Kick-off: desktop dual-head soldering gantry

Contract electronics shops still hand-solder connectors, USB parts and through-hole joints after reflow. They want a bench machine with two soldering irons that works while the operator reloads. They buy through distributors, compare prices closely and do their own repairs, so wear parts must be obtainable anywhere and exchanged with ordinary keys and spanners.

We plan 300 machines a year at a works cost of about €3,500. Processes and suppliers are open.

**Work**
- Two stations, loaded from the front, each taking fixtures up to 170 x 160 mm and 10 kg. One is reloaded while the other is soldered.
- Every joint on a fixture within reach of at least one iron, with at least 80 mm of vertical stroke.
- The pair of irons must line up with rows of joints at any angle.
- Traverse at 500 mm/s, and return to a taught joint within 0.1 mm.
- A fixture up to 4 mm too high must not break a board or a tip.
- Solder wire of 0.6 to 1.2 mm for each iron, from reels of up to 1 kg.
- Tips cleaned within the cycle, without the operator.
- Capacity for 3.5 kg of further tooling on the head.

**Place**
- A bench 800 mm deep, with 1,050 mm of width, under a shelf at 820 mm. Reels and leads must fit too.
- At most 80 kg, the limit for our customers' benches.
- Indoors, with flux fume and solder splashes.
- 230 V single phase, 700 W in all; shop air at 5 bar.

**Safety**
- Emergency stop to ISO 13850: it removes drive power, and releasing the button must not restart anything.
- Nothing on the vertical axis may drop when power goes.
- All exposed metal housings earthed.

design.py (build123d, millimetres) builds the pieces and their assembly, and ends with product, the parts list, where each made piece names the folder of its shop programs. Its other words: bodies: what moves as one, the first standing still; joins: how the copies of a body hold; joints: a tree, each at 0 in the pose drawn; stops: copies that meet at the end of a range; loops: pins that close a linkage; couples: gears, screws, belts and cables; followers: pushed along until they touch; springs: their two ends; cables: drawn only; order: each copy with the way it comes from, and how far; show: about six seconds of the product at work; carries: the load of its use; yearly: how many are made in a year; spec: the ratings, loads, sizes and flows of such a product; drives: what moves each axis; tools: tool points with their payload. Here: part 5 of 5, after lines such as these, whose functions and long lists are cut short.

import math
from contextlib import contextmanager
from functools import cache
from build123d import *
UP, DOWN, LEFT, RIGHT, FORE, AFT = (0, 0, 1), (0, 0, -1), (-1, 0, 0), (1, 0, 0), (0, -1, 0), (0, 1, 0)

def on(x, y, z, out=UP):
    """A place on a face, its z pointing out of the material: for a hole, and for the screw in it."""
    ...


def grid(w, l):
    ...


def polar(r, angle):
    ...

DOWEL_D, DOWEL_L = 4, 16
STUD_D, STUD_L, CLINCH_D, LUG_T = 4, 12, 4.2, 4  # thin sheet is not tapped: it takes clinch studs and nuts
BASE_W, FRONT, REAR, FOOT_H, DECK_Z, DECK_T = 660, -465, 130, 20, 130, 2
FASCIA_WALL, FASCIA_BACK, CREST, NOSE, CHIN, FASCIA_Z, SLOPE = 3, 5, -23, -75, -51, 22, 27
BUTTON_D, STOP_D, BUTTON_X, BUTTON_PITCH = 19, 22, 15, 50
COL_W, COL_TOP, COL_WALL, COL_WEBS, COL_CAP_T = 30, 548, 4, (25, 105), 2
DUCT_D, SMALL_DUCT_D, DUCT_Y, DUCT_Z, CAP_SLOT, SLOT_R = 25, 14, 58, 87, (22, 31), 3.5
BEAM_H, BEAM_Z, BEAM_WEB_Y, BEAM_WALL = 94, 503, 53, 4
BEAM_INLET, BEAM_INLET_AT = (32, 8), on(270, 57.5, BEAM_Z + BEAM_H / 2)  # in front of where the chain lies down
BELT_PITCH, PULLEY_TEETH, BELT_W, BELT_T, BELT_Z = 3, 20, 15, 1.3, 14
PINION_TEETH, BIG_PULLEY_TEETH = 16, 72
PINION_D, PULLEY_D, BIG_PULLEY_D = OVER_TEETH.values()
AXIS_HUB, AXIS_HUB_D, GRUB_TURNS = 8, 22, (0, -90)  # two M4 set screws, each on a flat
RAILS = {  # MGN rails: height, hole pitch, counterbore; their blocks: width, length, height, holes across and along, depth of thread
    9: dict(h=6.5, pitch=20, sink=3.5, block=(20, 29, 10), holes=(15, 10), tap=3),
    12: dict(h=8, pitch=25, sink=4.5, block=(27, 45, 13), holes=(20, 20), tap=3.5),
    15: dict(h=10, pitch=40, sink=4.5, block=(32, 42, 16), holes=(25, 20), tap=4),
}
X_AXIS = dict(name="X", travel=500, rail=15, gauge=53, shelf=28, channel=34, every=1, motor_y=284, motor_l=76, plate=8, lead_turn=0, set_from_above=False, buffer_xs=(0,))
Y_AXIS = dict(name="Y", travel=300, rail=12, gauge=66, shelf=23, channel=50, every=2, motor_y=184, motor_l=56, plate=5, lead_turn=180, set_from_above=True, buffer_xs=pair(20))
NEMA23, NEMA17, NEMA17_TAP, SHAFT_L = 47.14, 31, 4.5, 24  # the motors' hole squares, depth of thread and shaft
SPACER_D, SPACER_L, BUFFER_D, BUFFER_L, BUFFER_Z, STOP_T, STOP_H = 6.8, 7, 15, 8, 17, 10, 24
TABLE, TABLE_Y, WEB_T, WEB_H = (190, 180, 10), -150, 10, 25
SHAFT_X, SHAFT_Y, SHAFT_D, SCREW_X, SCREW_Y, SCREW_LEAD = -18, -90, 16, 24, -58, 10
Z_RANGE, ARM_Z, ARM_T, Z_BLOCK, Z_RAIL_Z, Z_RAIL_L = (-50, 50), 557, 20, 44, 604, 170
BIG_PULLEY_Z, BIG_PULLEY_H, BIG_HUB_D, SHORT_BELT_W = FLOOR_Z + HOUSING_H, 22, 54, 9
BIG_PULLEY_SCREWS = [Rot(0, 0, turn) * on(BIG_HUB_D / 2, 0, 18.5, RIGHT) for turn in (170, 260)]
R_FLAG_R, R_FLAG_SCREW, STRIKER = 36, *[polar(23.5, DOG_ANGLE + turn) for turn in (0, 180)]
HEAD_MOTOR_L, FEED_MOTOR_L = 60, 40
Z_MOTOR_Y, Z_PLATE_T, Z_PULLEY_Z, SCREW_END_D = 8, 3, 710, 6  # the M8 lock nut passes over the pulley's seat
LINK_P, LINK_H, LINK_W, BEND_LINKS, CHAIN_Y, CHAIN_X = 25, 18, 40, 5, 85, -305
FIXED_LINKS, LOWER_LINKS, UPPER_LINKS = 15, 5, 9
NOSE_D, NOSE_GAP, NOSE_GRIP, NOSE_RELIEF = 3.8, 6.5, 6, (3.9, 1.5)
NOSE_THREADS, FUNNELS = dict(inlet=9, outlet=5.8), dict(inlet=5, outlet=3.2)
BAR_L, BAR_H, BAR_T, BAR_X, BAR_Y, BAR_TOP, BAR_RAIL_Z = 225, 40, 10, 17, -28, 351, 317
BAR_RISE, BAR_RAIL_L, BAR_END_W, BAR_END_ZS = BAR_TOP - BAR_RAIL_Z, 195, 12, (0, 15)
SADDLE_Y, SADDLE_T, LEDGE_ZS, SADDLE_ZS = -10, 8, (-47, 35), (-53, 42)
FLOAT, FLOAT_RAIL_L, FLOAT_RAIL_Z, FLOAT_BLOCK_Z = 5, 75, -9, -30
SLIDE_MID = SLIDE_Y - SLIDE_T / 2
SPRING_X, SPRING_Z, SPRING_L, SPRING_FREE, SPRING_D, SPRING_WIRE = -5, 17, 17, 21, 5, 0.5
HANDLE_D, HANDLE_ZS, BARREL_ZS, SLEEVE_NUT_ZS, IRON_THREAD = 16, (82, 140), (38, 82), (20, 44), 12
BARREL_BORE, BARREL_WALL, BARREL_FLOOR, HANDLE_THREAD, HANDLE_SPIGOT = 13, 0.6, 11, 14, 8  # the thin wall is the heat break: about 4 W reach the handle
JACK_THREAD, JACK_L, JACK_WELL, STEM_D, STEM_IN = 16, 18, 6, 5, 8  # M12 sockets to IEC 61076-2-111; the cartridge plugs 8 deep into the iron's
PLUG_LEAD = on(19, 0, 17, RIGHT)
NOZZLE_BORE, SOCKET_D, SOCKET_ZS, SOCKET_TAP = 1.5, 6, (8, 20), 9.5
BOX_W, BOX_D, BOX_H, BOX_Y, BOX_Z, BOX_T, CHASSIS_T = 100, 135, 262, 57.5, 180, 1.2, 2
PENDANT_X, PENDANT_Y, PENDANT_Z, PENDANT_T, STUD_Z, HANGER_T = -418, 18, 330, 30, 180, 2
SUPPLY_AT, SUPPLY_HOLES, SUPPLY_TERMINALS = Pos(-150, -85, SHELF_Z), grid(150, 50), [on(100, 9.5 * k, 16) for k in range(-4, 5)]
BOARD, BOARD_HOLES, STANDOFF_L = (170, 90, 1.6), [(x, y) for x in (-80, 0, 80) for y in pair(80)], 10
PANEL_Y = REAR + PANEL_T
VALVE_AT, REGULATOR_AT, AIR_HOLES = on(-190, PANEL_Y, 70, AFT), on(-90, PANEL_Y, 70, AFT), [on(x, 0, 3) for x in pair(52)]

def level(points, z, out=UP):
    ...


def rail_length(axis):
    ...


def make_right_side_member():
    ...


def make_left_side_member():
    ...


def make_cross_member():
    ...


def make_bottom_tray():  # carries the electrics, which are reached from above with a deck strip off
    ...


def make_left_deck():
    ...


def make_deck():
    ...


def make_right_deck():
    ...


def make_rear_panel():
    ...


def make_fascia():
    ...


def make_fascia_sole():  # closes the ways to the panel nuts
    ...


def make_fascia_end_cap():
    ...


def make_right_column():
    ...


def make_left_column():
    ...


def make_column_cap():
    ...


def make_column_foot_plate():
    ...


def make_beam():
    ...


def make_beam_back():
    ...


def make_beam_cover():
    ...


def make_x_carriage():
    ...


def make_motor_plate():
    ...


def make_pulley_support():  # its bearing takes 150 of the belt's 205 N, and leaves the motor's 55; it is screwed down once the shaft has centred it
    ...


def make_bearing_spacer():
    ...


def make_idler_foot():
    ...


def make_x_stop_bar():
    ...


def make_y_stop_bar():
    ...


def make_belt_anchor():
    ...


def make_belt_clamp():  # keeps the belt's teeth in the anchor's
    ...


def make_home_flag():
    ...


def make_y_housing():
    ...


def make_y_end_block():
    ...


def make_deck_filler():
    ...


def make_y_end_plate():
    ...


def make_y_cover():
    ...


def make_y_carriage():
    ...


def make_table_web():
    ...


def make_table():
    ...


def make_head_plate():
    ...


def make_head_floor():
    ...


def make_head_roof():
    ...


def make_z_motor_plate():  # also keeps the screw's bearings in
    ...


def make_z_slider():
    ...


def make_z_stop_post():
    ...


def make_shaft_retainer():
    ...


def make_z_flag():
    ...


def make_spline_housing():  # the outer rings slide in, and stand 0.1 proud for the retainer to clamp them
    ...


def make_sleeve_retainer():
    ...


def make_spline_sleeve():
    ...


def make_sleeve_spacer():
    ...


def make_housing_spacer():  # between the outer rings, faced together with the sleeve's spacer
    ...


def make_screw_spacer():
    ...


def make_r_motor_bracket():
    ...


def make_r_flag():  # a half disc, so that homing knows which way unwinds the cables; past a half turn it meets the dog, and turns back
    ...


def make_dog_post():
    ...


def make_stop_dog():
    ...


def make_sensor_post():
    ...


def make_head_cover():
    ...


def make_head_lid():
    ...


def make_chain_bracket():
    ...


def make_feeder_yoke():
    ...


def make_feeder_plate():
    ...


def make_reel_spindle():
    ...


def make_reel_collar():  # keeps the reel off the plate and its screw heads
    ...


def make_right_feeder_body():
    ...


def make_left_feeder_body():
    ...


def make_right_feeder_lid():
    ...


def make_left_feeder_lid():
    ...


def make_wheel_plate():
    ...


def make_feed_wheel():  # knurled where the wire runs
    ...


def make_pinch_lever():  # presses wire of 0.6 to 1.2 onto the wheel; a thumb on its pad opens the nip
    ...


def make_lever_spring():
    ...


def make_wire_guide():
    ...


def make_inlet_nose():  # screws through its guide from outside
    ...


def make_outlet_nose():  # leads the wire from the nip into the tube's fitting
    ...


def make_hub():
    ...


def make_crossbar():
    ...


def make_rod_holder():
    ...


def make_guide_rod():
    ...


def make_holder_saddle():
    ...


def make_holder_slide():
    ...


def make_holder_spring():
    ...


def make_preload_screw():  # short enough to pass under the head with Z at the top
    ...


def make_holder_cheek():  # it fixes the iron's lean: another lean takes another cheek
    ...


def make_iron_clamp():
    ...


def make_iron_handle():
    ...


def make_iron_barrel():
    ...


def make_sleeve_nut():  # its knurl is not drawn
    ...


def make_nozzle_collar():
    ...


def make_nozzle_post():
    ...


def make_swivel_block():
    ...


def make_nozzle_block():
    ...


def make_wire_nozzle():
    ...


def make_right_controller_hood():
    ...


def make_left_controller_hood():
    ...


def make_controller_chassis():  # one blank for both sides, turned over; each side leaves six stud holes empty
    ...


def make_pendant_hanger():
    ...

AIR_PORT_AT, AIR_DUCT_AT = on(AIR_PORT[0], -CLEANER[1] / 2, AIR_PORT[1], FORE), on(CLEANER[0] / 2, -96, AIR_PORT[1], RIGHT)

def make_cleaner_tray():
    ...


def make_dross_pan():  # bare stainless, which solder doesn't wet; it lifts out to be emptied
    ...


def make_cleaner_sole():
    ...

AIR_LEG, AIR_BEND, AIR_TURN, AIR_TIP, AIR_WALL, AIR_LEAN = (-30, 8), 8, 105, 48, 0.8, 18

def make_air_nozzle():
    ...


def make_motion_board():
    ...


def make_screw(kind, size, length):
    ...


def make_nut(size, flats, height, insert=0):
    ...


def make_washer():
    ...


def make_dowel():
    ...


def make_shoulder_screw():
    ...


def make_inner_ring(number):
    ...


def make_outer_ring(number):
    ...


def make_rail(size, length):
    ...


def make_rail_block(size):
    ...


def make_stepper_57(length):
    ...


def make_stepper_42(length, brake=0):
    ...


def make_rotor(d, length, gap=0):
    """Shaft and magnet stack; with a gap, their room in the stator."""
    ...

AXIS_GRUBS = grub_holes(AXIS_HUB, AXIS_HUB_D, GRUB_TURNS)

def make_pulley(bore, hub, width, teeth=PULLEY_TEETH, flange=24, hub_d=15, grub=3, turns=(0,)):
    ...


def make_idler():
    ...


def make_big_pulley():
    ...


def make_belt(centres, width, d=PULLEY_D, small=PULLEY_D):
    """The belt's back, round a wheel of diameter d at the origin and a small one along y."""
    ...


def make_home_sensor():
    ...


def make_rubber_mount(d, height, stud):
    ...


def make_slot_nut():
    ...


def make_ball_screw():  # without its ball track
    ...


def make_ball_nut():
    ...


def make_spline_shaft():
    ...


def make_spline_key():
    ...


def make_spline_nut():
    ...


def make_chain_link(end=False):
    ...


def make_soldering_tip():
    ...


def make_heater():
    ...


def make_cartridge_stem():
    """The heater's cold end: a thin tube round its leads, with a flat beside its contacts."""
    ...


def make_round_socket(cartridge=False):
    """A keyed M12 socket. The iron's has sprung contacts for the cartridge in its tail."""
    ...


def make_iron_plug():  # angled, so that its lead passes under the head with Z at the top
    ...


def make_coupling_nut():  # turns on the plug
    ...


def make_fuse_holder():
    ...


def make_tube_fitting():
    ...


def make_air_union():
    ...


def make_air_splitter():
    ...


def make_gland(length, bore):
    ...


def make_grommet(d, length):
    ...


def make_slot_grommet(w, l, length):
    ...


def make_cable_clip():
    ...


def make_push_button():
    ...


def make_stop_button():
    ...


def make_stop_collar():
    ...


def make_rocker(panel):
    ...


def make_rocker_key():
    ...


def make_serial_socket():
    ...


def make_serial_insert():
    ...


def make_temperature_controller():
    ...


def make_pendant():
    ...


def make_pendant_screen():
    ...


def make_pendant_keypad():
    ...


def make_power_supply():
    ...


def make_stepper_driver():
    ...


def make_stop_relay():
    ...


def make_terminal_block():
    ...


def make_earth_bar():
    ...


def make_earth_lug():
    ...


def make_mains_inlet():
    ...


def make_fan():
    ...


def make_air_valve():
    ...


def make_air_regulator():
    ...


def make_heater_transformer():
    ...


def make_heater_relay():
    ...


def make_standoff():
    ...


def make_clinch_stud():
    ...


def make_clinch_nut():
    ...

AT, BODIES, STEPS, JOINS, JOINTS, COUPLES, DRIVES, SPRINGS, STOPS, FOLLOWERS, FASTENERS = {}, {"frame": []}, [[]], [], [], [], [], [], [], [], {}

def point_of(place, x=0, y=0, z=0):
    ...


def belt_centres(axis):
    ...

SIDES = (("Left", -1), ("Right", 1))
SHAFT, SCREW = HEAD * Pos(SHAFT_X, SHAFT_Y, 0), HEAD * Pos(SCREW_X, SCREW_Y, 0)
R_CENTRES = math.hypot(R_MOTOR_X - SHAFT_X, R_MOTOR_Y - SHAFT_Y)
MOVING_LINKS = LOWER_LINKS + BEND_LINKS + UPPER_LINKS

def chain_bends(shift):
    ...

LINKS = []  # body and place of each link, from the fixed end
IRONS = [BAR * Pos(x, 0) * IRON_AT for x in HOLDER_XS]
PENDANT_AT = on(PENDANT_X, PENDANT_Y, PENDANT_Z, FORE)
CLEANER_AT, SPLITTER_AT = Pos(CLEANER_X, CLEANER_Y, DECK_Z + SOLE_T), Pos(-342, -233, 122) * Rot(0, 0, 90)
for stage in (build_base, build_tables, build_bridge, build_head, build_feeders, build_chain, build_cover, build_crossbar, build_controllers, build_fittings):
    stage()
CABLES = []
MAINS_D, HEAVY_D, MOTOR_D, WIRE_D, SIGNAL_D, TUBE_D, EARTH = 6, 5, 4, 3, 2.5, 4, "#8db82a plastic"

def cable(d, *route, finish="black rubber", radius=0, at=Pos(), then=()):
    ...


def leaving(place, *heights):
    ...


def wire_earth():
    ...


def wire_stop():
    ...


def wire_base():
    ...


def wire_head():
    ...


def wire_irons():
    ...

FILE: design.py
def lay_tubes():
    sweeps = (  # long enough for half a turn each way with Z at the bottom
        [(-95, -122, 476), (-30, -335, 447), "crossbar", (40, -200, 385), (38, -205, 325)],
        [(51, -250, 488), (83, -305, 428), (178, -70, 406), "crossbar", (52, -190, 414), (46, -204, 362)],
    )
    for k, (side, _) in enumerate(SIDES):  # PTFE, for the solder wire
        cable(TUBE_D, "head", *leaving(AT["Tube fitting"][k], 10, 23, 55), *sweeps[k], f"{side.lower()} iron", *leaving(AT["Wire nozzle"][k], 33, SOCKET_ZS[1] + 1, SOCKET_ZS[1] - SOCKET_TAP + 1), finish="white plastic", radius=150)
    air = dict(finish="#f1f3f2 plastic")  # PTFE too; it runs outside the tray, and enters in front of the dross pan
    cable(TUBE_D, point_of(REGULATOR_AT, -15, 0, 14), point_of(VALVE_AT, 18, 0, 14), **air)
    bulkhead = CLEANER_AT * AIR_PORT_AT
    x, y, z = point_of(CLEANER_AT * AIR_DUCT_AT, z=17)
    cable(TUBE_D, point_of(VALVE_AT, -18, 0, 14), (-238, PANEL_Y + 14, 70), (-238, PANEL_Y + 14, z), (x, 60, DECK_Z + 3), (x, y + 60, DECK_Z + 3), (x, y, z), (bulkhead.position.X, y, z),
          point_of(bulkhead, z=-4), **air)
    cable(TUBE_D, *leaving(bulkhead, 4, 28), (-342, -295, 140), (-342, -268, 70), *leaving(SPLITTER_AT, -52, -21), **air)
    far, near = AT["Air union"]
    cable(TUBE_D, *leaving(SPLITTER_AT * Pos(4.5, 0), -11, 16), (-340, -190, 138), (-352, -165, 134), *leaving(far, -32, -4), **air)
    cable(TUBE_D, *leaving(SPLITTER_AT * Pos(-4.5, 0), -11, 10), *leaving(near, -28, -4), **air)
    top = BOX_Z + BOX_H / 2 + MOTOR_D / 2  # the pendant's spare lead lies coiled on the left box
    coil = [(-438 + x, 14 + y, top + 0.5 * k) for k in range(14) for x, y in [polar(21, -60 * k - 60)]]
    cable(MOTOR_D, point_of(PENDANT_AT, 14, -4, -PENDANT_T / 2), point_of(PENDANT_AT, 14, top - PENDANT_Z, -PENDANT_T / 2), *coil, (-452, 60, top + 1), (-440, 142, top + 1), (-340, 160, 200),
          *leaving(AT["Pendant plug"][0] * PLUG_LEAD, 42, 0))


for harness in (wire_earth, wire_stop, wire_base, wire_head, wire_irons, lay_tubes):
    harness()

if __name__ == "__main__":
    assembly = Compound(children=[
        *[at * make_bottom_tray() for at in AT["Bottom tray"]],  # Bottom tray
        *[at * make_standoff() for at in AT["Standoff"]],  # Standoff
        *[at * make_clinch_stud() for at in AT["Clinch stud"]],  # Clinch stud
        *[at * make_earth_lug() for at in AT["Earth lug"]],  # Earth lug
        *[at * make_nut(4, 7, 5, 1.8) for at in AT["Lock nut M4"]],  # Lock nut M4
        *[at * make_left_side_member() for at in AT["Left side member"]],  # Left side member
        *[at * make_grommet(25, 28) for at in AT["Grommet 25x28"]],  # Grommet 25x28
        *[at * make_right_side_member() for at in AT["Right side member"]],  # Right side member
        *[at * make_screw("Cap", 4, 8) for at in AT["Cap screw M4x8"]],  # Cap screw M4x8
        *[at * make_screw("Button", 4, 8) for at in AT["Button screw M4x8"]],  # Button screw M4x8
        *[at * make_rubber_mount(32, FOOT_H, 6) for at in AT["Rubber foot"]],  # Rubber foot
        *[at * make_fascia() for at in AT["Fascia"]],  # Fascia
        *[at * make_push_button() for at in AT["Push button"]],  # Push button
        *[at * make_nut(BUTTON_D, 22, 3) for at in AT["Button nut"]],  # Button nut
        *[at * make_stop_collar() for at in AT["Stop collar"]],  # Stop collar
        *[at * make_stop_button() for at in AT["Emergency stop button"]],  # Emergency stop button
        *[at * make_nut(STOP_D, 25, 3) for at in AT["Stop nut"]],  # Stop nut
        *[at * make_fascia_sole() for at in AT["Fascia sole"]],  # Fascia sole
        *[at * make_rocker(FASCIA_WALL) for at in AT["Rocker switch"]],  # Rocker switch
        *[at * make_rocker_key() for at in AT["Green rocker key"]],  # Green rocker key
        *[at * make_rocker_key() for at in AT["Red rocker key"]],  # Red rocker key
        *[at * make_serial_socket() for at in AT["Serial socket"]],  # Serial socket
        *[at * make_serial_insert() for at in AT["Serial insert"]],  # Serial insert
        *[at * make_screw("Button", 3, 6) for at in AT["Button screw M3x6"]],  # Button screw M3x6
        *[at * make_fascia_end_cap() for at in AT["Fascia end cap"]],  # Fascia end cap
        *[at * make_screw("Button", 3, 8) for at in AT["Button screw M3x8"]],  # Button screw M3x8
        *[at * make_screw("Cap", 4, 10) for at in AT["Cap screw M4x10"]],  # Cap screw M4x10
        *[at * make_power_supply() for at in AT["Power supply"]],  # Power supply
        *[at * make_screw("Button", 4, 6) for at in AT["Button screw M4x6"]],  # Button screw M4x6
        *[at * make_stepper_driver() for at in AT["Stepper driver"]],  # Stepper driver
        *[at * make_stop_relay() for at in AT["Stop relay"]],  # Stop relay
        *[at * make_terminal_block() for at in AT["Terminal block"]],  # Terminal block
        *[at * make_earth_bar() for at in AT["Earth bar"]],  # Earth bar
        *[at * make_motion_board() for at in AT["Motion board"]],  # Motion board
        *[at * make_cross_member() for at in AT["Cross member"]],  # Cross member
        *[at * make_screw("Cap", 5, 35) for at in AT["Cap screw M5x35"]],  # Cap screw M5x35
        *[at * make_y_housing() for at in AT["Y housing"]],  # Y housing
        *[at * make_grommet(8, 6) for at in AT["Grommet 8x6"]],  # Grommet 8x6
        *[at * make_motor_plate() for at in AT["Motor plate"]],  # Motor plate
        *[at * make_stepper_57(Y_AXIS["motor_l"]) for at in AT["Y stepper motor"]],  # Y stepper motor
        *[at * make_rotor(8, Y_AXIS["motor_l"]) for at in AT["Y stepper rotor"]],  # Y stepper rotor
        *[at * make_pulley(8, AXIS_HUB, BELT_W + 1, hub_d=AXIS_HUB_D, grub=4, turns=GRUB_TURNS) for at in AT["Axis pulley"]],  # Axis pulley
        *[at * make_screw("Set", 4, 6) for at in AT["Set screw M4x6"]],  # Set screw M4x6
        *[at * make_pulley_support() for at in AT["Pulley support"]],  # Pulley support
        *[at * make_inner_ring("MR148") for at in AT["Bearing MR148 inner ring"]],  # Bearing MR148 inner ring
        *[at * make_outer_ring("MR148") for at in AT["Bearing MR148 outer ring"]],  # Bearing MR148 outer ring
        *[at * make_washer() for at in AT["Washer M4"]],  # Washer M4
        *[at * make_screw("Set", 3, 4) for at in AT["Set screw M3x4"]],  # Set screw M3x4
        *[at * make_rail(12, rail_length(Y_AXIS)) for at in AT["Y rail"]],  # Y rail
        *[at * make_screw("Cap", 3, 8) for at in AT["Cap screw M3x8"]],  # Cap screw M3x8
        *[at * make_rail_block(12) for at in AT["MGN12 block"]],  # MGN12 block
        *[at * make_y_stop_bar() for at in AT["Y stop bar"]],  # Y stop bar
        *[at * make_rubber_mount(BUFFER_D, BUFFER_L, 4) for at in AT["Rubber buffer"]],  # Rubber buffer
        *[at * make_screw("Cap", 4, 30) for at in AT["Cap screw M4x30"]],  # Cap screw M4x30
        *[at * make_home_sensor() for at in AT["Home sensor"]],  # Home sensor
        *[at * make_idler_foot() for at in AT["Idler foot"]],  # Idler foot
        *[at * make_idler() for at in AT["Idler pulley"]],  # Idler pulley
        *[at * make_inner_ring("685") for at in AT["Bearing 685 inner ring"]],  # Bearing 685 inner ring
        *[at * make_outer_ring("685") for at in AT["Bearing 685 outer ring"]],  # Bearing 685 outer ring
        *[at * make_bearing_spacer() for at in AT["Bearing spacer"]],  # Bearing spacer
        *[at * make_screw("Button", 5, 30) for at in AT["Button screw M5x30"]],  # Button screw M5x30
        *[at * make_belt_anchor() for at in AT["Belt anchor"]],  # Belt anchor
        *[at * make_home_flag() for at in AT["Home flag"]],  # Home flag
        *[at * make_belt_clamp() for at in AT["Belt clamp"]],  # Belt clamp
        *[at * make_screw("Button", 3, 10) for at in AT["Button screw M3x10"]],  # Button screw M3x10
        *[at * make_belt(belt_centres(Y_AXIS), BELT_W) for at in AT["Y belt"]],  # Y belt
        *[at * make_screw("Cap", 5, 16) for at in AT["Cap screw M5x16"]],  # Cap screw M5x16
        *[at * make_left_deck() for at in AT["Left deck"]],  # Left deck
        *[at * make_deck() for at in AT["Deck"]],  # Deck
        *[at * make_right_deck() for at in AT["Right deck"]],  # Right deck
        *[at * make_y_carriage() for at in AT["Y carriage"]],  # Y carriage
        *[at * make_screw("Cap", 4, 12) for at in AT["Cap screw M4x12"]],  # Cap screw M4x12
        *[at * make_y_end_block() for at in AT["Y end block"]],  # Y end block
        *[at * make_deck_filler() for at in AT["Deck filler"]],  # Deck filler
        *[at * make_y_cover() for at in AT["Y cover"]],  # Y cover
        *[at * make_y_end_plate() for at in AT["Y end plate"]],  # Y end plate
        *[at * make_screw("Button", 4, 12) for at in AT["Button screw M4x12"]],  # Button screw M4x12
        *[at * make_table_web() for at in AT["Table web"]],  # Table web
        *[at * make_table() for at in AT["Table"]],  # Table
        *[at * make_screw("Cap", 4, 35) for at in AT["Cap screw M4x35"]],  # Cap screw M4x35
        *[at * make_slot_nut() for at in AT["Slot nut"]],  # Slot nut
        *[at * make_left_column() for at in AT["Left column"]],  # Left column
        *[at * make_screw("Cap", 6, 12) for at in AT["Cap screw M6x12"]],  # Cap screw M6x12
        *[at * make_column_foot_plate() for at in AT["Column foot plate"]],  # Column foot plate
        *[at * make_right_column() for at in AT["Right column"]],  # Right column
        *[at * make_beam() for at in AT["Beam"]],  # Beam
        *[at * make_stepper_57(X_AXIS["motor_l"]) for at in AT["X stepper motor"]],  # X stepper motor
        *[at * make_rotor(8, X_AXIS["motor_l"]) for at in AT["X stepper rotor"]],  # X stepper rotor
        *[at * make_rail(15, rail_length(X_AXIS)) for at in AT["X rail"]],  # X rail
        *[at * make_screw("Cap", 3, 10) for at in AT["Cap screw M3x10"]],  # Cap screw M3x10
        *[at * make_rail_block(15) for at in AT["MGN15 block"]],  # MGN15 block
        *[at * make_x_stop_bar() for at in AT["X stop bar"]],  # X stop bar
        *[at * make_belt(belt_centres(X_AXIS), BELT_W) for at in AT["X belt"]],  # X belt
        *[at * make_slot_grommet(*BEAM_INLET, BEAM_WALL) for at in AT["Beam grommet"]],  # Beam grommet
        *[at * make_x_carriage() for at in AT["X carriage"]],  # X carriage
        *[at * make_screw("Hex", 4, 25) for at in AT["Hex screw M4x25"]],  # Hex screw M4x25
        *[at * make_screw("Cap", 6, 16) for at in AT["Cap screw M6x16"]],  # Cap screw M6x16
        *[at * make_grommet(25, 4) for at in AT["Grommet 25x4"]],  # Grommet 25x4
        *[at * make_beam_back() for at in AT["Beam back"]],  # Beam back
        *[at * make_beam_cover() for at in AT["Beam cover"]],  # Beam cover
        *[at * make_screw("Button", 4, 16) for at in AT["Button screw M4x16"]],  # Button screw M4x16
        *[at * make_column_cap() for at in AT["Column cap"]],  # Column cap
        *[at * make_slot_grommet(*CAP_SLOT, COL_CAP_T) for at in AT["Cap grommet"]],  # Cap grommet
        *[at * make_head_plate() for at in AT["Head plate"]],  # Head plate
        *[at * make_dowel() for at in AT["Dowel"]],  # Dowel
        *[at * make_grommet(14, 10) for at in AT["Grommet 14x10"]],  # Grommet 14x10
        *[at * make_screw("Cap", 5, 12) for at in AT["Cap screw M5x12"]],  # Cap screw M5x12
        *[at * make_rail(15, Z_RAIL_L) for at in AT["Z rail"]],  # Z rail
        *[at * make_screw("Cap", 3, 12) for at in AT["Cap screw M3x12"]],  # Cap screw M3x12
        *[at * make_head_floor() for at in AT["Head floor"]],  # Head floor
        *[at * make_inner_ring("688") for at in AT["Bearing 688 inner ring"]],  # Bearing 688 inner ring
        *[at * make_outer_ring("688") for at in AT["Bearing 688 outer ring"]],  # Bearing 688 outer ring
        *[at * make_z_stop_post() for at in AT["Z stop post"]],  # Z stop post
        *[at * make_spline_housing() for at in AT["Spline housing"]],  # Spline housing
        *[at * make_spline_sleeve() for at in AT["Spline sleeve"]],  # Spline sleeve
        *[at * make_inner_ring("6808") for at in AT["Bearing 6808 inner ring"]],  # Bearing 6808 inner ring
        *[at * make_outer_ring("6808") for at in AT["Bearing 6808 outer ring"]],  # Bearing 6808 outer ring
        *[at * make_sleeve_spacer() for at in AT["Sleeve spacer"]],  # Sleeve spacer
        *[at * make_housing_spacer() for at in AT["Housing spacer"]],  # Housing spacer
        *[at * make_sleeve_retainer() for at in AT["Sleeve retainer"]],  # Sleeve retainer
        *[at * make_big_pulley() for at in AT["R pulley"]],  # R pulley
        *[at * make_spline_nut() for at in AT["Spline nut"]],  # Spline nut
        *[at * make_spline_shaft() for at in AT["Spline shaft"]],  # Spline shaft
        *[at * make_spline_key() for at in AT["Spline key"]],  # Spline key
        *[at * make_screw("Set", 3, 6) for at in AT["Set screw M3x6"]],  # Set screw M3x6
        *[at * make_r_flag() for at in AT["R flag"]],  # R flag
        *[at * make_dog_post() for at in AT["Dog post"]],  # Dog post
        *[at * make_stop_dog() for at in AT["Stop dog"]],  # Stop dog
        *[at * make_shoulder_screw() for at in AT["Shoulder screw"]],  # Shoulder screw
        *[at * make_sensor_post() for at in AT["Sensor post"]],  # Sensor post
        *[at * make_r_motor_bracket() for at in AT["R motor bracket"]],  # R motor bracket
        *[at * make_stepper_42(HEAD_MOTOR_L) for at in AT["R stepper motor"]],  # R stepper motor
        *[at * make_rotor(5, HEAD_MOTOR_L) for at in AT["R stepper rotor"]],  # R stepper rotor
        *[at * make_pulley(5, 7, SHORT_BELT_W + 1, PINION_TEETH, 20) for at in AT["R motor pulley"]],  # R motor pulley
        *[at * make_pulley(5, 7, SHORT_BELT_W + 1) for at in AT["Motor pulley"]],  # Motor pulley
        *[at * make_screw("Cap", 4, 16) for at in AT["Cap screw M4x16"]],  # Cap screw M4x16
        *[at * make_belt(R_CENTRES, SHORT_BELT_W, BIG_PULLEY_D, PINION_D) for at in AT["R belt"]],  # R belt
        *[at * make_z_slider() for at in AT["Z slider"]],  # Z slider
        *[at * make_inner_ring("6901") for at in AT["Bearing 6901 inner ring"]],  # Bearing 6901 inner ring
        *[at * make_outer_ring("6901") for at in AT["Bearing 6901 outer ring"]],  # Bearing 6901 outer ring
        *[at * make_shaft_retainer() for at in AT["Shaft retainer"]],  # Shaft retainer
        *[at * make_z_flag() for at in AT["Z flag"]],  # Z flag
        *[at * make_nut(12, 18, 6) for at in AT["Shaft nut"]],  # Shaft nut
        *[at * make_ball_nut() for at in AT["Ball nut"]],  # Ball nut
        *[at * make_ball_screw() for at in AT["Ball screw"]],  # Ball screw
        *[at * make_screw("Cap", 4, 20) for at in AT["Cap screw M4x20"]],  # Cap screw M4x20
        *[at * make_head_roof() for at in AT["Head roof"]],  # Head roof
        *[at * make_z_motor_plate() for at in AT["Z motor plate"]],  # Z motor plate
        *[at * make_stepper_42(HEAD_MOTOR_L, 30) for at in AT["Z stepper motor"]],  # Z stepper motor
        *[at * make_rotor(5, HEAD_MOTOR_L) for at in AT["Z stepper rotor"]],  # Z stepper rotor
        *[at * make_screw_spacer() for at in AT["Screw spacer"]],  # Screw spacer
        *[at * make_nut(8, 13, 4) for at in AT["Screw nut"]],  # Screw nut
        *[at * make_pulley(SCREW_END_D, 7, SHORT_BELT_W + 1) for at in AT["Screw pulley"]],  # Screw pulley
        *[at * make_belt(Z_MOTOR_Y - SCREW_Y, SHORT_BELT_W) for at in AT["Z belt"]],  # Z belt
        *[at * make_feeder_yoke() for at in AT["Feeder yoke"]],  # Feeder yoke
        *[at * make_feeder_plate() for at in AT["Feeder plate"]],  # Feeder plate
        *[at * make_reel_collar() for at in AT["Reel collar"]],  # Reel collar
        *[at * make_reel_spindle() for at in AT["Reel spindle"]],  # Reel spindle
        *[at * make_left_feeder_body() for at in AT["Left feeder body"]],  # Left feeder body
        *[at * make_wheel_plate() for at in AT["Wheel plate"]],  # Wheel plate
        *[at * make_stepper_42(FEED_MOTOR_L) for at in AT["Feed stepper motor"]],  # Feed stepper motor
        *[at * make_rotor(5, FEED_MOTOR_L) for at in AT["Feed stepper rotor"]],  # Feed stepper rotor
        *[at * make_feed_wheel() for at in AT["Feed wheel"]],  # Feed wheel
        *[at * make_wire_guide() for at in AT["Wire guide"]],  # Wire guide
        *[at * make_screw("Cap", 3, 20) for at in AT["Cap screw M3x20"]],  # Cap screw M3x20
        *[at * make_tube_fitting() for at in AT["Tube fitting"]],  # Tube fitting
        *[at * make_inlet_nose() for at in AT["Inlet nose"]],  # Inlet nose
        *[at * make_outlet_nose() for at in AT["Outlet nose"]],  # Outlet nose
        *[at * make_lever_spring() for at in AT["Lever spring"]],  # Lever spring
        *[at * make_pinch_lever() for at in AT["Pinch lever"]],  # Pinch lever
        *[at * make_screw("Cap", 5, 10) for at in AT["Cap screw M5x10"]],  # Cap screw M5x10
        *[at * make_left_feeder_lid() for at in AT["Left feeder lid"]],  # Left feeder lid
        *[at * make_screw("Button", 3, 30) for at in AT["Button screw M3x30"]],  # Button screw M3x30
        *[at * make_right_feeder_body() for at in AT["Right feeder body"]],  # Right feeder body
        *[at * make_right_feeder_lid() for at in AT["Right feeder lid"]],  # Right feeder lid
        *[at * make_chain_bracket() for at in AT["Chain bracket"]],  # Chain bracket
        *[at * make_chain_link(end=True) for at in AT["Chain end link"]],  # Chain end link
        *[at * make_nut(3, 5.5, 4, 1.6) for at in AT["Lock nut M3"]],  # Lock nut M3
        *[at * make_chain_link() for at in AT["Chain link"]],  # Chain link

        *[at * make_head_cover() for at in AT["Head cover"]],  # Head cover
        *[at * make_head_lid() for at in AT["Head lid"]],  # Head lid
        *[at * make_cable_clip() for at in AT["Cable clip"]],  # Cable clip
        *[at * make_crossbar() for at in AT["Crossbar"]],  # Crossbar
        *[at * make_hub() for at in AT["Hub"]],  # Hub
        *[at * make_rail(9, BAR_RAIL_L) for at in AT["Crossbar rail"]],  # Crossbar rail
        *[at * make_holder_saddle() for at in AT["Holder saddle"]],  # Holder saddle
        *[at * make_rail_block(9) for at in AT["MGN9 block"]],  # MGN9 block
        *[at * make_rail(9, FLOAT_RAIL_L) for at in AT["Float rail"]],  # Float rail
        *[at * make_rail_block(9) for at in AT["Float block"]],  # Float block
        *[at * make_holder_slide() for at in AT["Holder slide"]],  # Holder slide
        *[at * make_holder_spring() for at in AT["Holder spring"]],  # Holder spring
        *[at * make_nut(5, 8, 2.5) for at in AT["Lock nut M5"]],  # Lock nut M5
        *[at * make_preload_screw() for at in AT["Preload screw"]],  # Preload screw
        *[at * make_holder_cheek() for at in AT["Holder cheek"]],  # Holder cheek
        *[at * make_iron_clamp() for at in AT["Iron clamp"]],  # Iron clamp
        *[at * make_iron_handle() for at in AT["Iron handle"]],  # Iron handle
        *[at * make_heater() for at in AT["Heater"]],  # Heater
        *[at * make_cartridge_stem() for at in AT["Cartridge stem"]],  # Cartridge stem
        *[at * make_iron_barrel() for at in AT["Iron barrel"]],  # Iron barrel
        *[at * make_soldering_tip() for at in AT["Soldering tip"]],  # Soldering tip
        *[at * make_sleeve_nut() for at in AT["Sleeve nut"]],  # Sleeve nut
        *[at * make_round_socket(cartridge=True) for at in AT["Iron socket"]],  # Iron socket
        *[at * make_iron_plug() for at in AT["Iron plug"]],  # Iron plug
        *[at * make_coupling_nut() for at in AT["Iron plug nut"]],  # Iron plug nut
        *[at * make_nozzle_collar() for at in AT["Nozzle collar"]],  # Nozzle collar
        *[at * make_nozzle_post() for at in AT["Nozzle post"]],  # Nozzle post
        *[at * make_swivel_block() for at in AT["Swivel block"]],  # Swivel block
        *[at * make_nozzle_block() for at in AT["Nozzle block"]],  # Nozzle block
        *[at * make_wire_nozzle() for at in AT["Wire nozzle"]],  # Wire nozzle
        *[at * make_rod_holder() for at in AT["Rod holder"]],  # Rod holder
        *[at * make_screw("Button", 3, 20) for at in AT["Button screw M3x20"]],  # Button screw M3x20
        *[at * make_guide_rod() for at in AT["Guide rod"]],  # Guide rod
        *[at * make_screw("Cap", 3, 16) for at in AT["Cap screw M3x16"]],  # Cap screw M3x16
        *[at * make_controller_chassis() for at in AT["Controller chassis"]],  # Controller chassis
        *[at * make_clinch_nut() for at in AT["Clinch nut"]],  # Clinch nut
        *[at * make_grommet(14, 5) for at in AT["Grommet 14x5"]],  # Grommet 14x5
        *[at * make_heater_transformer() for at in AT["Heater transformer"]],  # Heater transformer
        *[at * make_heater_relay() for at in AT["Heater relay"]],  # Heater relay
        *[at * make_left_controller_hood() for at in AT["Left controller hood"]],  # Left controller hood
        *[at * make_temperature_controller() for at in AT["Temperature controller"]],  # Temperature controller
        *[at * make_rocker(BOX_T) for at in AT["Heater switch"]],  # Heater switch
        *[at * make_rocker_key() for at in AT["Heater rocker key"]],  # Heater rocker key
        *[at * make_gland(16, 7) for at in AT["Cable gland"]],  # Cable gland
        *[at * make_fuse_holder() for at in AT["Transformer fuse"]],  # Transformer fuse
        *[at * make_fuse_holder() for at in AT["Heater fuse"]],  # Heater fuse
        *[at * make_nut(12, 18, 6) for at in AT["Lock nut M12"]],  # Lock nut M12
        *[at * make_right_controller_hood() for at in AT["Right controller hood"]],  # Right controller hood
        *[at * make_pendant_hanger() for at in AT["Pendant hanger"]],  # Pendant hanger
        *[at * make_pendant() for at in AT["Pendant"]],  # Pendant
        *[at * make_pendant_screen() for at in AT["Pendant screen"]],  # Pendant screen
        *[at * make_pendant_keypad() for at in AT["Pendant keypad"]],  # Pendant keypad
        *[at * make_cleaner_sole() for at in AT["Cleaner sole"]],  # Cleaner sole
        *[at * make_cleaner_tray() for at in AT["Cleaner tray"]],  # Cleaner tray
        *[at * make_dross_pan() for at in AT["Dross pan"]],  # Dross pan
        *[at * make_gland(9, 4) for at in AT["Air bulkhead"]],  # Air bulkhead
        *[at * make_air_nozzle() for at in AT["Air nozzle"]],  # Air nozzle
        *[at * make_air_union() for at in AT["Air union"]],  # Air union
        *[at * make_air_splitter() for at in AT["Air splitter"]],  # Air splitter
        *[at * make_rear_panel() for at in AT["Rear panel"]],  # Rear panel
        *[at * make_fan() for at in AT["Fan"]],  # Fan
        *[at * make_screw("Button", 4, 25) for at in AT["Button screw M4x25"]],  # Button screw M4x25
        *[at * make_mains_inlet() for at in AT["Mains inlet"]],  # Mains inlet
        *[at * make_air_valve() for at in AT["Air valve"]],  # Air valve
        *[at * make_air_regulator() for at in AT["Air regulator"]],  # Air regulator
        *[at * make_round_socket() for at in AT["Pendant socket"]],  # Pendant socket
        *[at * make_nut(JACK_THREAD, 19, 3) for at in AT["Socket nut"]],  # Socket nut
        *[at * make_iron_plug() for at in AT["Pendant plug"]],  # Pendant plug
        *[at * make_coupling_nut() for at in AT["Pendant plug nut"]],  # Pendant plug nut
    ])


# ---------------------------------------------------------------- Product

def made(material, finish, *names):
    return {name: {"folder": name.lower().replace(" ", "_"), "material": material, "finish": finish} for name in names}


def bought(what, material, finish, grams, *threads):
    return {"bought": what, "material": material, "finish": finish, "grams": grams, **({"threads": list(threads)} if threads else {})}


PITCH = {3: 0.5, 4: 0.7, 5: 0.8, 6: 1}


def thread(place, d, depth, pitch=None, male=False):
    return {"male": male, "d": d, "pitch": pitch or PITCH[d], "from": point_of(place), "to": point_of(place, z=-depth)}


def tapped(places, d, depth):
    return [thread(p, d, depth) for p in places]


STEEL, ALLOY, SILVER, GREY, BLACK = "steel C45", "aluminium 6061-T6", "#dfe1e4 paint", "#c3c6ca paint", "black plastic"


def stepper(name, what, grams, tapped_face=True):
    holes_in_face = tapped(level(grid(NEMA17, NEMA17), 0), 3, NEMA17_TAP) if tapped_face else []
    return {f"{name} stepper motor": bought(what, STEEL, "black paint", 0.75 * grams, *holes_in_face), f"{name} stepper rotor": bought(what, STEEL, "steel", 0.25 * grams)}


def rail_block(what, size, grams):
    return bought(what, STEEL, "steel", grams, *tapped(level(grid(*RAILS[size]["holes"]), RAILS[size]["block"][2]), 3, RAILS[size]["tap"]))


def connector(name, rating, tail=""):
    cable_end = f"angled cable plug M12, keyed, {rating}, with coupling nut"
    return {f"{name} socket": bought(f"panel socket M12, keyed, {rating}{tail}", "brass C360", "chrome", 12,
                                     thread(Pos(), JACK_THREAD, 8, 1, True), thread(Pos(0, 0, 2), IRON_THREAD, JACK_WELL + 2, 1)),
            f"{name} plug": bought(cable_end, "PA6", BLACK, 6),
            f"{name} plug nut": bought(cable_end, "PA6", BLACK, 2, thread(Pos(0, 0, 2.5), IRON_THREAD, JACK_WELL + 1, 1, True))}


ROCKER, HEATER_ROCKER, SERIAL = "rocker switch KCD4 2-pole 250 V 16 A, for 3 mm panels", "rocker switch KCD4 2-pole 250 V 16 A, for 1.2 mm panels", "D-sub DE-9 socket"
BALL_SCREW, SPLINE, CHAIN = "ball screw SFS1210 with nut, ends machined", "ball spline LT16 with nut, end machined", "cable chain 14 x 30, pitch 25, radius 40"
PENDANT, FLOAT_GUIDE = "teach pendant 5 V 1 W, RS232", "profile rail MGN9 x 75 with block MGN9C"
CARTRIDGE = "soldering cartridge 24 V 120 W with thermocouple"
PIECES = {
    **made("aluminium 6063-T6", "aluminium", "Left side member", "Right side member", "Fascia", "Left column", "Right column", "Beam", "Beam cover", "X carriage", "Y housing", "Y cover"),
    **made(ALLOY, "aluminium", "Cross member", "Belt anchor", "Y end block", "Y carriage", "Table web", "Table", "Head plate", "Head floor", "Head roof", "Z slider", "Spline housing",
           "Sleeve spacer", "Sensor post", "Reel spindle", "Wheel plate", "Wire guide", "Hub", "Crossbar", "Rod holder", "Holder saddle", "Holder slide", "Iron clamp", "Iron handle",
           "Nozzle collar", "Swivel block", "Nozzle block", "X stop bar", "Y stop bar", "Z stop post", "Pinch lever", "Feeder plate", "Holder cheek",
           "Pulley support", "Deck filler", "Housing spacer", "Dog post", "Reel collar"),
    **made(ALLOY, "#e6e4d4 paint", "Left feeder body", "Right feeder body", "Left feeder lid", "Right feeder lid"),
    **made("aluminium 5052-H32", "aluminium", "Column cap", "Column foot plate", "Beam back", "Y end plate", "Cleaner sole", "Fascia sole",
           "Bottom tray", "Controller chassis"),
    **made("aluminium 5052-H32", GREY, "Left deck", "Deck", "Right deck", "Rear panel", "Left controller hood", "Right controller hood", "Pendant hanger"),
    **made("steel DC01", SILVER, "Head cover", "Head lid"),
    **made("steel DC01", "#e4ebea paint", "Cleaner tray"),
    **made("steel DC01", "zinc steel", "Home flag", "Z motor plate", "Shaft retainer", "Z flag", "Sleeve retainer", "R motor bracket", "R flag",
           "Chain bracket", "Belt clamp", "Stop dog"),
    **made("mild steel S235", "zinc steel", "Feeder yoke", "Motor plate"),
    **made("stainless steel 304", "stainless steel", "Fascia end cap", "Guide rod", "Nozzle post", "Wire nozzle", "Air nozzle", "Holder spring", "Lever spring",
           "Inlet nose", "Outlet nose", "Dross pan"),
    **made("stainless steel 303", "stainless steel", "Iron barrel", "Sleeve nut", "Preload screw", "Bearing spacer", "Idler foot", "Screw spacer"),
    **made(STEEL, "steel", "Spline sleeve", "Feed wheel"),
    **made("FR4", "green plastic", "Motion board"),
    **FASTENERS,
    **{f"Bearing {number} {which} ring": {"bought": f"BEARING {number}"} for number in ("685", "688", "6901") for which in ("inner", "outer")},
    **{f"Bearing 6808 {which} ring": bought("ball bearing 6808-2RS, 40 x 52 x 7", "bearing steel 100Cr6", "steel", 17) for which in ("inner", "outer")},
    **{f"Bearing MR148 {which} ring": bought("ball bearing MR148-ZZ, 8 x 14 x 4", "bearing steel 100Cr6", "steel", 1.1) for which in ("inner", "outer")},
    **{f"Lock nut M{size}": {"bought": f"ISO10511 M{size}"} for size in (3, 4)},
    "Lock nut M5": {"bought": "ISO4035 M5"},
    "Washer M4": {"bought": "ISO7089 M4"},
    "Dowel": {"bought": f"ISO2338 {DOWEL_D}x{DOWEL_L}"},
    "Shoulder screw": bought("socket shoulder screw M3, shoulder 4 x 3", "stainless steel 303", "stainless steel", 1.2, thread(Pos(), 3, 6, male=True)),
    "Clinch stud": {"bought": f"STUD M{STUD_D}x{STUD_L}", "finish": "zinc steel"},
    "Clinch nut": {"bought": "CLINCH M3"},
    "Screw nut": {"bought": "ISO4035 M8x0.75"},
    "Shaft nut": {"bought": "ISO4035 M12x1"},
    "Lock nut M12": {"bought": "ISO4035 M12x1.5"},
    "Standoff": {"bought": f"STANDOFF M3x{STANDOFF_L}"},
    "Slot nut": bought("T-slot nut M6, slot 8", STEEL, "zinc steel", 13, thread(Pos(), 6, 6)),
    **stepper("X", "stepper motor NEMA 23 x 76, 2 N m, 3 A, 24 V, long shaft with two flats", 1050, False),
    **stepper("Y", "stepper motor NEMA 23 x 56, 1.2 N m, 2.8 A, 24 V, long shaft with two flats", 700, False),
    **stepper("Z", "stepper motor NEMA 17 x 60, 0.7 N m, 2 A, 24 V, with power-off brake 0.3 N m", 700),
    **stepper("R", "stepper motor NEMA 17 x 60, 0.6 N m, 2 A, 24 V, 400 steps a turn", 500),
    **stepper("Feed", "stepper motor NEMA 17 x 40, 0.4 N m, 1.2 A, 24 V", 280),
    "X rail": bought("profile rail MGN15 x 620", STEEL, "steel", 650),
    "Y rail": bought("profile rail MGN12 x 420", STEEL, "steel", 270),
    "Z rail": bought("profile rail MGN15 x 170", STEEL, "steel", 180),
    "Crossbar rail": bought("profile rail MGN9 x 195", STEEL, "steel", 74),
    "Float rail": bought(FLOAT_GUIDE, STEEL, "steel", 28),
    "Float block": rail_block(FLOAT_GUIDE, 9, 16),
    "MGN9 block": rail_block("profile rail block MGN9C", 9, 16),
    "MGN12 block": rail_block("profile rail block MGN12H", 12, 54),
    "MGN15 block": rail_block("profile rail block MGN15C", 15, 59),
    "Axis pulley": bought("timing pulley HTD 3M, 20 teeth, 15 wide, bore 8", STEEL, "blackened steel", 48, *tapped(AXIS_GRUBS, 4, 7.5)),
    "Motor pulley": bought("timing pulley HTD 3M, 20 teeth, 9 wide, bore 5", ALLOY, "aluminium", 10, thread(on(7.5, 0, 3.5, RIGHT), 3, 5.5)),
    "R motor pulley": bought("timing pulley HTD 3M, 16 teeth, 9 wide, bore 5", ALLOY, "aluminium", 8, thread(on(7.5, 0, 3.5, RIGHT), 3, 5.5)),
    "Screw pulley": bought("timing pulley HTD 3M, 20 teeth, 9 wide, bore 6", ALLOY, "aluminium", 10, thread(on(7.5, 0, 3.5, RIGHT), 3, 5)),
    "R pulley": bought("timing pulley HTD 3M, 72 teeth, 9 wide, bore 40", ALLOY, "aluminium", 92, *tapped(BIG_PULLEY_SCREWS, 3, 7),
                       thread(on(*R_FLAG_SCREW, BIG_PULLEY_H), 3, 6.5), thread(on(*STRIKER, BIG_PULLEY_H), 4, 11)),
    "Idler pulley": bought("toothed idler HTD 3M, 20 teeth, 15 wide, for 685 bearings", ALLOY, "aluminium", 9),
    **{f"{name} belt": bought(f"timing belt HTD 3M, 3 mm pitch, {width} wide, steel cords", "rubber", "black rubber", grams)
       for name, width, grams in (("X", BELT_W, 50), ("Y", BELT_W, 36), ("Z", SHORT_BELT_W, 5), ("R", SHORT_BELT_W, 6))},
    "Ball screw": bought(BALL_SCREW, STEEL, "steel", 225, thread(Pos(0, 0, Z_PULLEY_Z), 8, 7, 0.75, True)),
    "Ball nut": bought(BALL_SCREW, STEEL, "steel", 140),
    "Spline shaft": bought(SPLINE, STEEL, "chrome", 340, thread(Pos(0, 0, ARM_Z + ARM_T + 8), 12, 10, 1, True)),
    "Spline nut": bought(SPLINE, STEEL, "steel", 165),
    "Spline key": bought("parallel key 3.5 x 3.5 x 17.5, round ends", STEEL, "steel", 1.6),
    "Rubber buffer": bought("rubber buffer 15 x 8, 70 Shore A, stud M4", "rubber", "black rubber", 4, thread(Pos(), 4, 10, male=True)),
    "Rubber foot": bought("rubber machine foot 32 x 20, stud M6", "rubber", "black rubber", 30, thread(Pos(), 6, 10, male=True)),
    "Beam grommet": bought("oblong grommet for a 32 mm slot", "rubber", "black rubber", 1),
    "Cap grommet": bought("oblong grommet for a 31 mm window", "rubber", "black rubber", 1),
    "Home sensor": bought("slotted photo sensor 5 V, NPN, home switch", "PC", BLACK, 3),
    "Chain link": bought(CHAIN, "PA6", BLACK, 7),
    "Chain end link": bought(CHAIN, "PA6", BLACK, 6),
    "Soldering tip": bought("soldering tip, iron-plated copper, 9 mm sleeve type", "copper", "chrome", 9),
    "Heater": bought(CARTRIDGE, "stainless steel 304", "stainless steel", 4),
    "Cartridge stem": bought(CARTRIDGE, "stainless steel 304", "stainless steel", 9),
    **connector("Iron", "5 poles, 12 A", ", with contacts for a cartridge"),
    **connector("Pendant", "5 poles, 4 A"),
    "Socket nut": bought("panel nut M16 x 1", "brass C360", "chrome", 3, thread(Pos(0, 0, 3), JACK_THREAD, 3, 1)),
    **{name: bought(f"panel fuse holder 5 x 20 with {fuse}", "PA6", BLACK, 8, thread(Pos(), 12, 10, 1.5, True))
       for name, fuse in (("Transformer fuse", "slow fuse 1.25 A"), ("Heater fuse", "fast fuse 6.3 A"))},
    "Tube fitting": bought("push-in fitting M5 for 4 mm tube", "brass C360", "chrome", 6, thread(Pos(), 5, 4, male=True)),
    "Air union": bought("push-in union 4 mm", "acetal (POM)", "white plastic", 3),
    "Air splitter": bought("push-in Y union 4 mm", "acetal (POM)", "white plastic", 5),
    "Cable clip": bought("P-clip for two 5 mm cables", "PA6", "white plastic", 0.6),
    "Air bulkhead": bought("push-in bulkhead union M12 for 4 mm tube", "brass C360", "chrome", 12, thread(Pos(), 12, 8, 1.5, True)),
    "Cable gland": bought("cable gland M12 x 1.5, 3 to 7 mm", "PA6", BLACK, 4, thread(Pos(), 12, 8, 1.5, True)),
    "Push button": bought("metal push button 19 mm, 24 V, 2 NO", "stainless steel 304", "chrome", 20, thread(Pos(), BUTTON_D, 16, 1, True)),
    "Button nut": bought("panel nut M19 x 1", "brass C360", "chrome", 3, thread(Pos(0, 0, 3), BUTTON_D, 3, 1)),
    "Emergency stop button": bought("emergency stop button 22 mm, latching, 2 NC", "PA6", "#d5201c plastic", 35, thread(Pos(), STOP_D, 16, 1, True)),
    "Stop collar": bought("emergency stop legend collar 22 mm", "ABS", "#f2d313 plastic", 3),
    "Stop nut": bought("panel nut M22 x 1", "brass C360", "chrome", 4, thread(Pos(0, 0, 3), STOP_D, 3, 1)),
    "Rocker switch": bought(ROCKER, "PA6", BLACK, 12),
    "Green rocker key": bought(ROCKER, "PC", "#16b47c plastic", 2),
    "Red rocker key": bought(ROCKER, "PC", "#d5201c plastic", 2),
    "Heater switch": bought(HEATER_ROCKER, "PA6", BLACK, 12),
    "Heater rocker key": bought(HEATER_ROCKER, "PC", "#d5201c plastic", 2),
    "Serial socket": bought(SERIAL, STEEL, "zinc steel", 6),
    "Serial insert": bought(SERIAL, "PBT-GF30", "#3f86c8 plastic", 1),
    "Temperature controller": bought("PID temperature controller 48 x 96, 230 V 5 W, with over-temperature cut-out", "PC", BLACK, 220),
    "Heater transformer": bought("enclosed safety transformer EI 96, 230 V to 24 V, 160 VA, with thermal fuse, at least 88% efficient", STEEL, "dark grey paint", 2500),
    "Heater relay": bought("solid-state relay 25 A", "PA6", BLACK, 100),
    "Pendant": bought(PENDANT, "ABS", "#9099ae plastic", 420),
    "Pendant screen": bought(PENDANT, "glass", "#28333c plastic", 20),
    "Pendant keypad": bought(PENDANT, "PET", "#bfe0ec plastic", 10),
    "Power supply": bought("enclosed power supply 230 V to 24 V 350 W, at least 88% efficient", ALLOY, "aluminium", 760, *tapped(level(SUPPLY_HOLES, 0, DOWN), 4, 7)),
    "Stepper driver": bought("microstepping driver DM542, 24 V 4.2 A, with alarm output", ALLOY, "black paint", 270),
    "Stop relay": bought("flange relay 2-pole 30 A, coil 24 V 2 W with suppressor diode", "PA6", "#d9d4c0 plastic", 90),
    "Terminal block": bought("barrier terminal block, 6 poles, 30 A", "PA6", "dark grey plastic", 45),
    "Earth bar": bought("earth terminal bar, 12 clamps", "brass C360", "brass", 85),
    "Earth lug": bought("earth terminal lug M4 with toothed eye", "brass C260", "brass", 4),
    "Mains inlet": bought("IEC C14 mains inlet 230 V with slow fuse 5 A", "PA6", BLACK, 20),
    "Fan": bought("fan 60 x 15, 24 V 2 W", "PBT-GF30", BLACK, 40),
    "Air valve": bought("solenoid air valve 2/2, 24 V 4 W, with 4 mm push-in ports", ALLOY, "aluminium", 110),
    "Air regulator": bought("air filter regulator 0.6 MPa, with push-in ports", ALLOY, "dark grey paint", 150),
}
PIECES["Iron handle"]["threads"] = [thread(on(0, 0, HANDLE_ZS[0] - HANDLE_SPIGOT, DOWN), HANDLE_THREAD, 6.5, 1, True), thread(on(0, 0, HANDLE_ZS[1]), JACK_THREAD, 9, 1)]
PIECES["Iron barrel"]["threads"] = [thread(on(0, 0, BARREL_ZS[0], DOWN), IRON_THREAD, 7, 1, True), thread(on(0, 0, BARREL_ZS[1]), HANDLE_THREAD, HANDLE_SPIGOT + 1, 1)]
for which, length in NOSE_THREADS.items():
    PIECES[f"{which.title()} nose"]["threads"] = [thread(on(0, 0, -length, DOWN), 5, length - NOSE_RELIEF[1], male=True)]
PIECES["Sleeve nut"]["threads"] = [thread(on(0, 0, SLEEVE_NUT_ZS[1]), IRON_THREAD, 8, 1)]
PIECES["Preload screw"]["threads"] = [thread(on(0, 0, 0, DOWN), 5, 14, male=True)]
PIECES["Holder saddle"]["threads"] = [thread(on(SPRING_X, SLIDE_MID, SADDLE_ZS[1]), 5, SADDLE_ZS[1] - LEDGE_ZS[1])]


def work_cycle(*moves):
    """The show. A move along X is cut into short steps, with the cable chain rolling along."""
    pose, steps = {}, []
    for seconds, goal in moves:
        start = {name: pose.get(name, 0) for name in goal}
        count = max(1, math.ceil(abs(goal.get("X", 0) - start.get("X", 0)) / (LINK_P / 2)))
        for k in range(1, count + 1):
            move = {name: round(start[name] + (goal[name] - start[name]) * k / count, 2) for name in goal}
            if "X" in move:
                move |= {f"chain {n}": round(now - rest, 3) for n, (now, rest) in enumerate(zip(chain_bends(move["X"])[:-1], chain_bends(0)), 1)}
            steps.append({"move": move, "seconds": round(seconds / count, 3), "steady": count > 1})
        pose |= goal
    return steps


product = {
    "name": "Desktop dual-head soldering gantry robot",
    "yearly": 300,
    "pieces": PIECES,
    "bodies": BODIES,  # buttons, rockers and the fan have no joints, nor have the preload screws and the nozzles' settings, which are locked
    "joins": JOINS,
    "joints": sorted(JOINTS, key=lambda j: (j["name"] not in ("X", "Y1", "Y2", "Z", "R"), j["on"] != "frame", "iron" in j["name"])),
    "loops": [{"between": [f"chain {MOVING_LINKS}", "head"], "at": point_of(LINKS[FIXED_LINKS + MOVING_LINKS][1]), "axis": AFT}],
    "couples": COUPLES,
    "followers": FOLLOWERS,
    "stops": STOPS,
    "springs": SPRINGS,
    "drives": DRIVES,  # rated: from the steppers' pull-out torque at working speed; peak: from their holding torque
    "tools": [*({"on": f"Soldering tip-{k}", "at": point_of(iron), "payload_kg": 0} for k, iron in enumerate(IRONS, 1)),
              {"on": "Hub-1", "at": point_of(SHAFT, z=BAR_TOP), "payload_kg": 3.5},
              *({"on": f"Table-{k}", "at": point_of(table, z=TABLE[2]), "payload_kg": 10} for k, table in enumerate(AT["Table"], 1))],
    "carries": [{"on": [f"{piece}-{k}"], "newtons": load} for piece, load in (("Table", 100), ("Reel spindle", 10)) for k in (1, 2)],
    # Supply rails
    #   230 V, 3 A: inlet with slow 5 A fuse > red rocker > mains block > power supply; red > green rocker > mains block > both controller boxes (3 x 0.75 mm2)
    #   24 V, 14.6 A: power supply > motion board, fused 2 A (2 x 0.75), and > stop relay (2 x 2.5) > drive block > seven drivers (2 x 0.75 each)
    #   5 V, 1 A and 3.3 V, 0.1 A: regulators on the motion board, for the drivers' inputs, the sensors, the pendant and the controller chip
    #   24 V AC, 5 A, twice: box switch > slow 1.25 A fuse > transformer > fast 6.3 A fuse > solid-state relay > heater; the iron's cable (2 x 1 mm2) also has the thermocouple and the tip's earth
    #   Earth: inlet > earth bar > tray, both side members, three decks, rear panel, fascia, power supply, and each box's chassis and hood
    #   A cable of several cores is drawn as one, to one of its terminals, and the plugs on the motors' and sensors' leads are not drawn
    # Motors, each on a DM542 of 4.2 A with step, direction and enable from the board; the drivers count from the left, front row first
    #   1 Z and 2 R, 2 A; 3 and 4 feeders, 1.2 A: up the left column and through the chain (4 x 0.34)
    #   5 Y1 and 6 Y2, 2.8 A: inside the base; 7 X, 3 A: up the right column (4 x 0.5)
    # Board outputs: Z brake (through the chain; it holds without power), air valve (rear gland), fan (inside the base)
    # Board inputs: home sensors Y1 and Y2 (inside the base), X (left column), Z and R (chain); six buttons; the Z driver's alarm; the drive block's voltage;
    #   pendant and front socket on RS232. The steppers have no encoders.
    # Stop button, first contact: 24 V > contact > reset button, bridged by the relay's second pole > relay coil and the brake's supply. It cuts all seven drivers
    #   and drops the brake, and they stay so until the reset button, beside it, is pressed.
    # Stop button, second contact: without the controller chip, it switches off the drivers' outputs and the brake's transistor; the Z driver's alarm does the latter too.
    #   The board refuses to run if the drive block stays live after a stop.
    "cables": CABLES,
    "order": STEPS[0],
    "show": work_cycle(
        (1.1, {"X": -130, "Y1": 110, "Z": 0}),  # the left table comes in under the irons
        (0.4, {"Z": -44}),
        (0.4, {"left feed": -90, "right feed": 90}),
        (0.4, {"Y1": 170, "left feed": -200, "right feed": 200}),  # drag soldering
        (0.4, {"Z": 30}),
        (0.8, {"X": -167, "R": -90, "Y1": 0}),  # the tips go over the cleaner
        (0.3, {"Z": -43}),  # and down into its jets
        (0.3, {"Z": 30}),
        (1.5, {"X": 135, "R": 0, "Y2": 160}),  # then to the right table
        (0.5, {"Z": -44}),
        (0.4, {"left feed": -290, "right feed": 290}),
        (0.4, {"Z": 0}),
    ),
    "spec": {
        "grams": 65000,
        "volts": 230,
        "watts": 700,
        # Heaters and tips are controlled at 380. The unheated stems fall from that to about 60 at the handle; their mean and the transformers' figure are estimates.
        "hot": {f"{piece}-{k}": celsius for piece, celsius in (("Heater", 380), ("Soldering tip", 380), ("Cartridge stem", 100), ("Heater transformer", 65)) for k in (1, 2)},
        "flows": [{"of": "air", "bar": 5, "bore": 2, "in": point_of(nozzle, z=AIR_LEG[0] + 1), "out": point_of(nozzle * Pos(AIR_BEND, 0, AIR_LEG[1]) * Rot(0, AIR_TURN, 0), -AIR_BEND, 0, AIR_TIP - 2)}
                  for nozzle in AT["Air nozzle"]],
    },
}
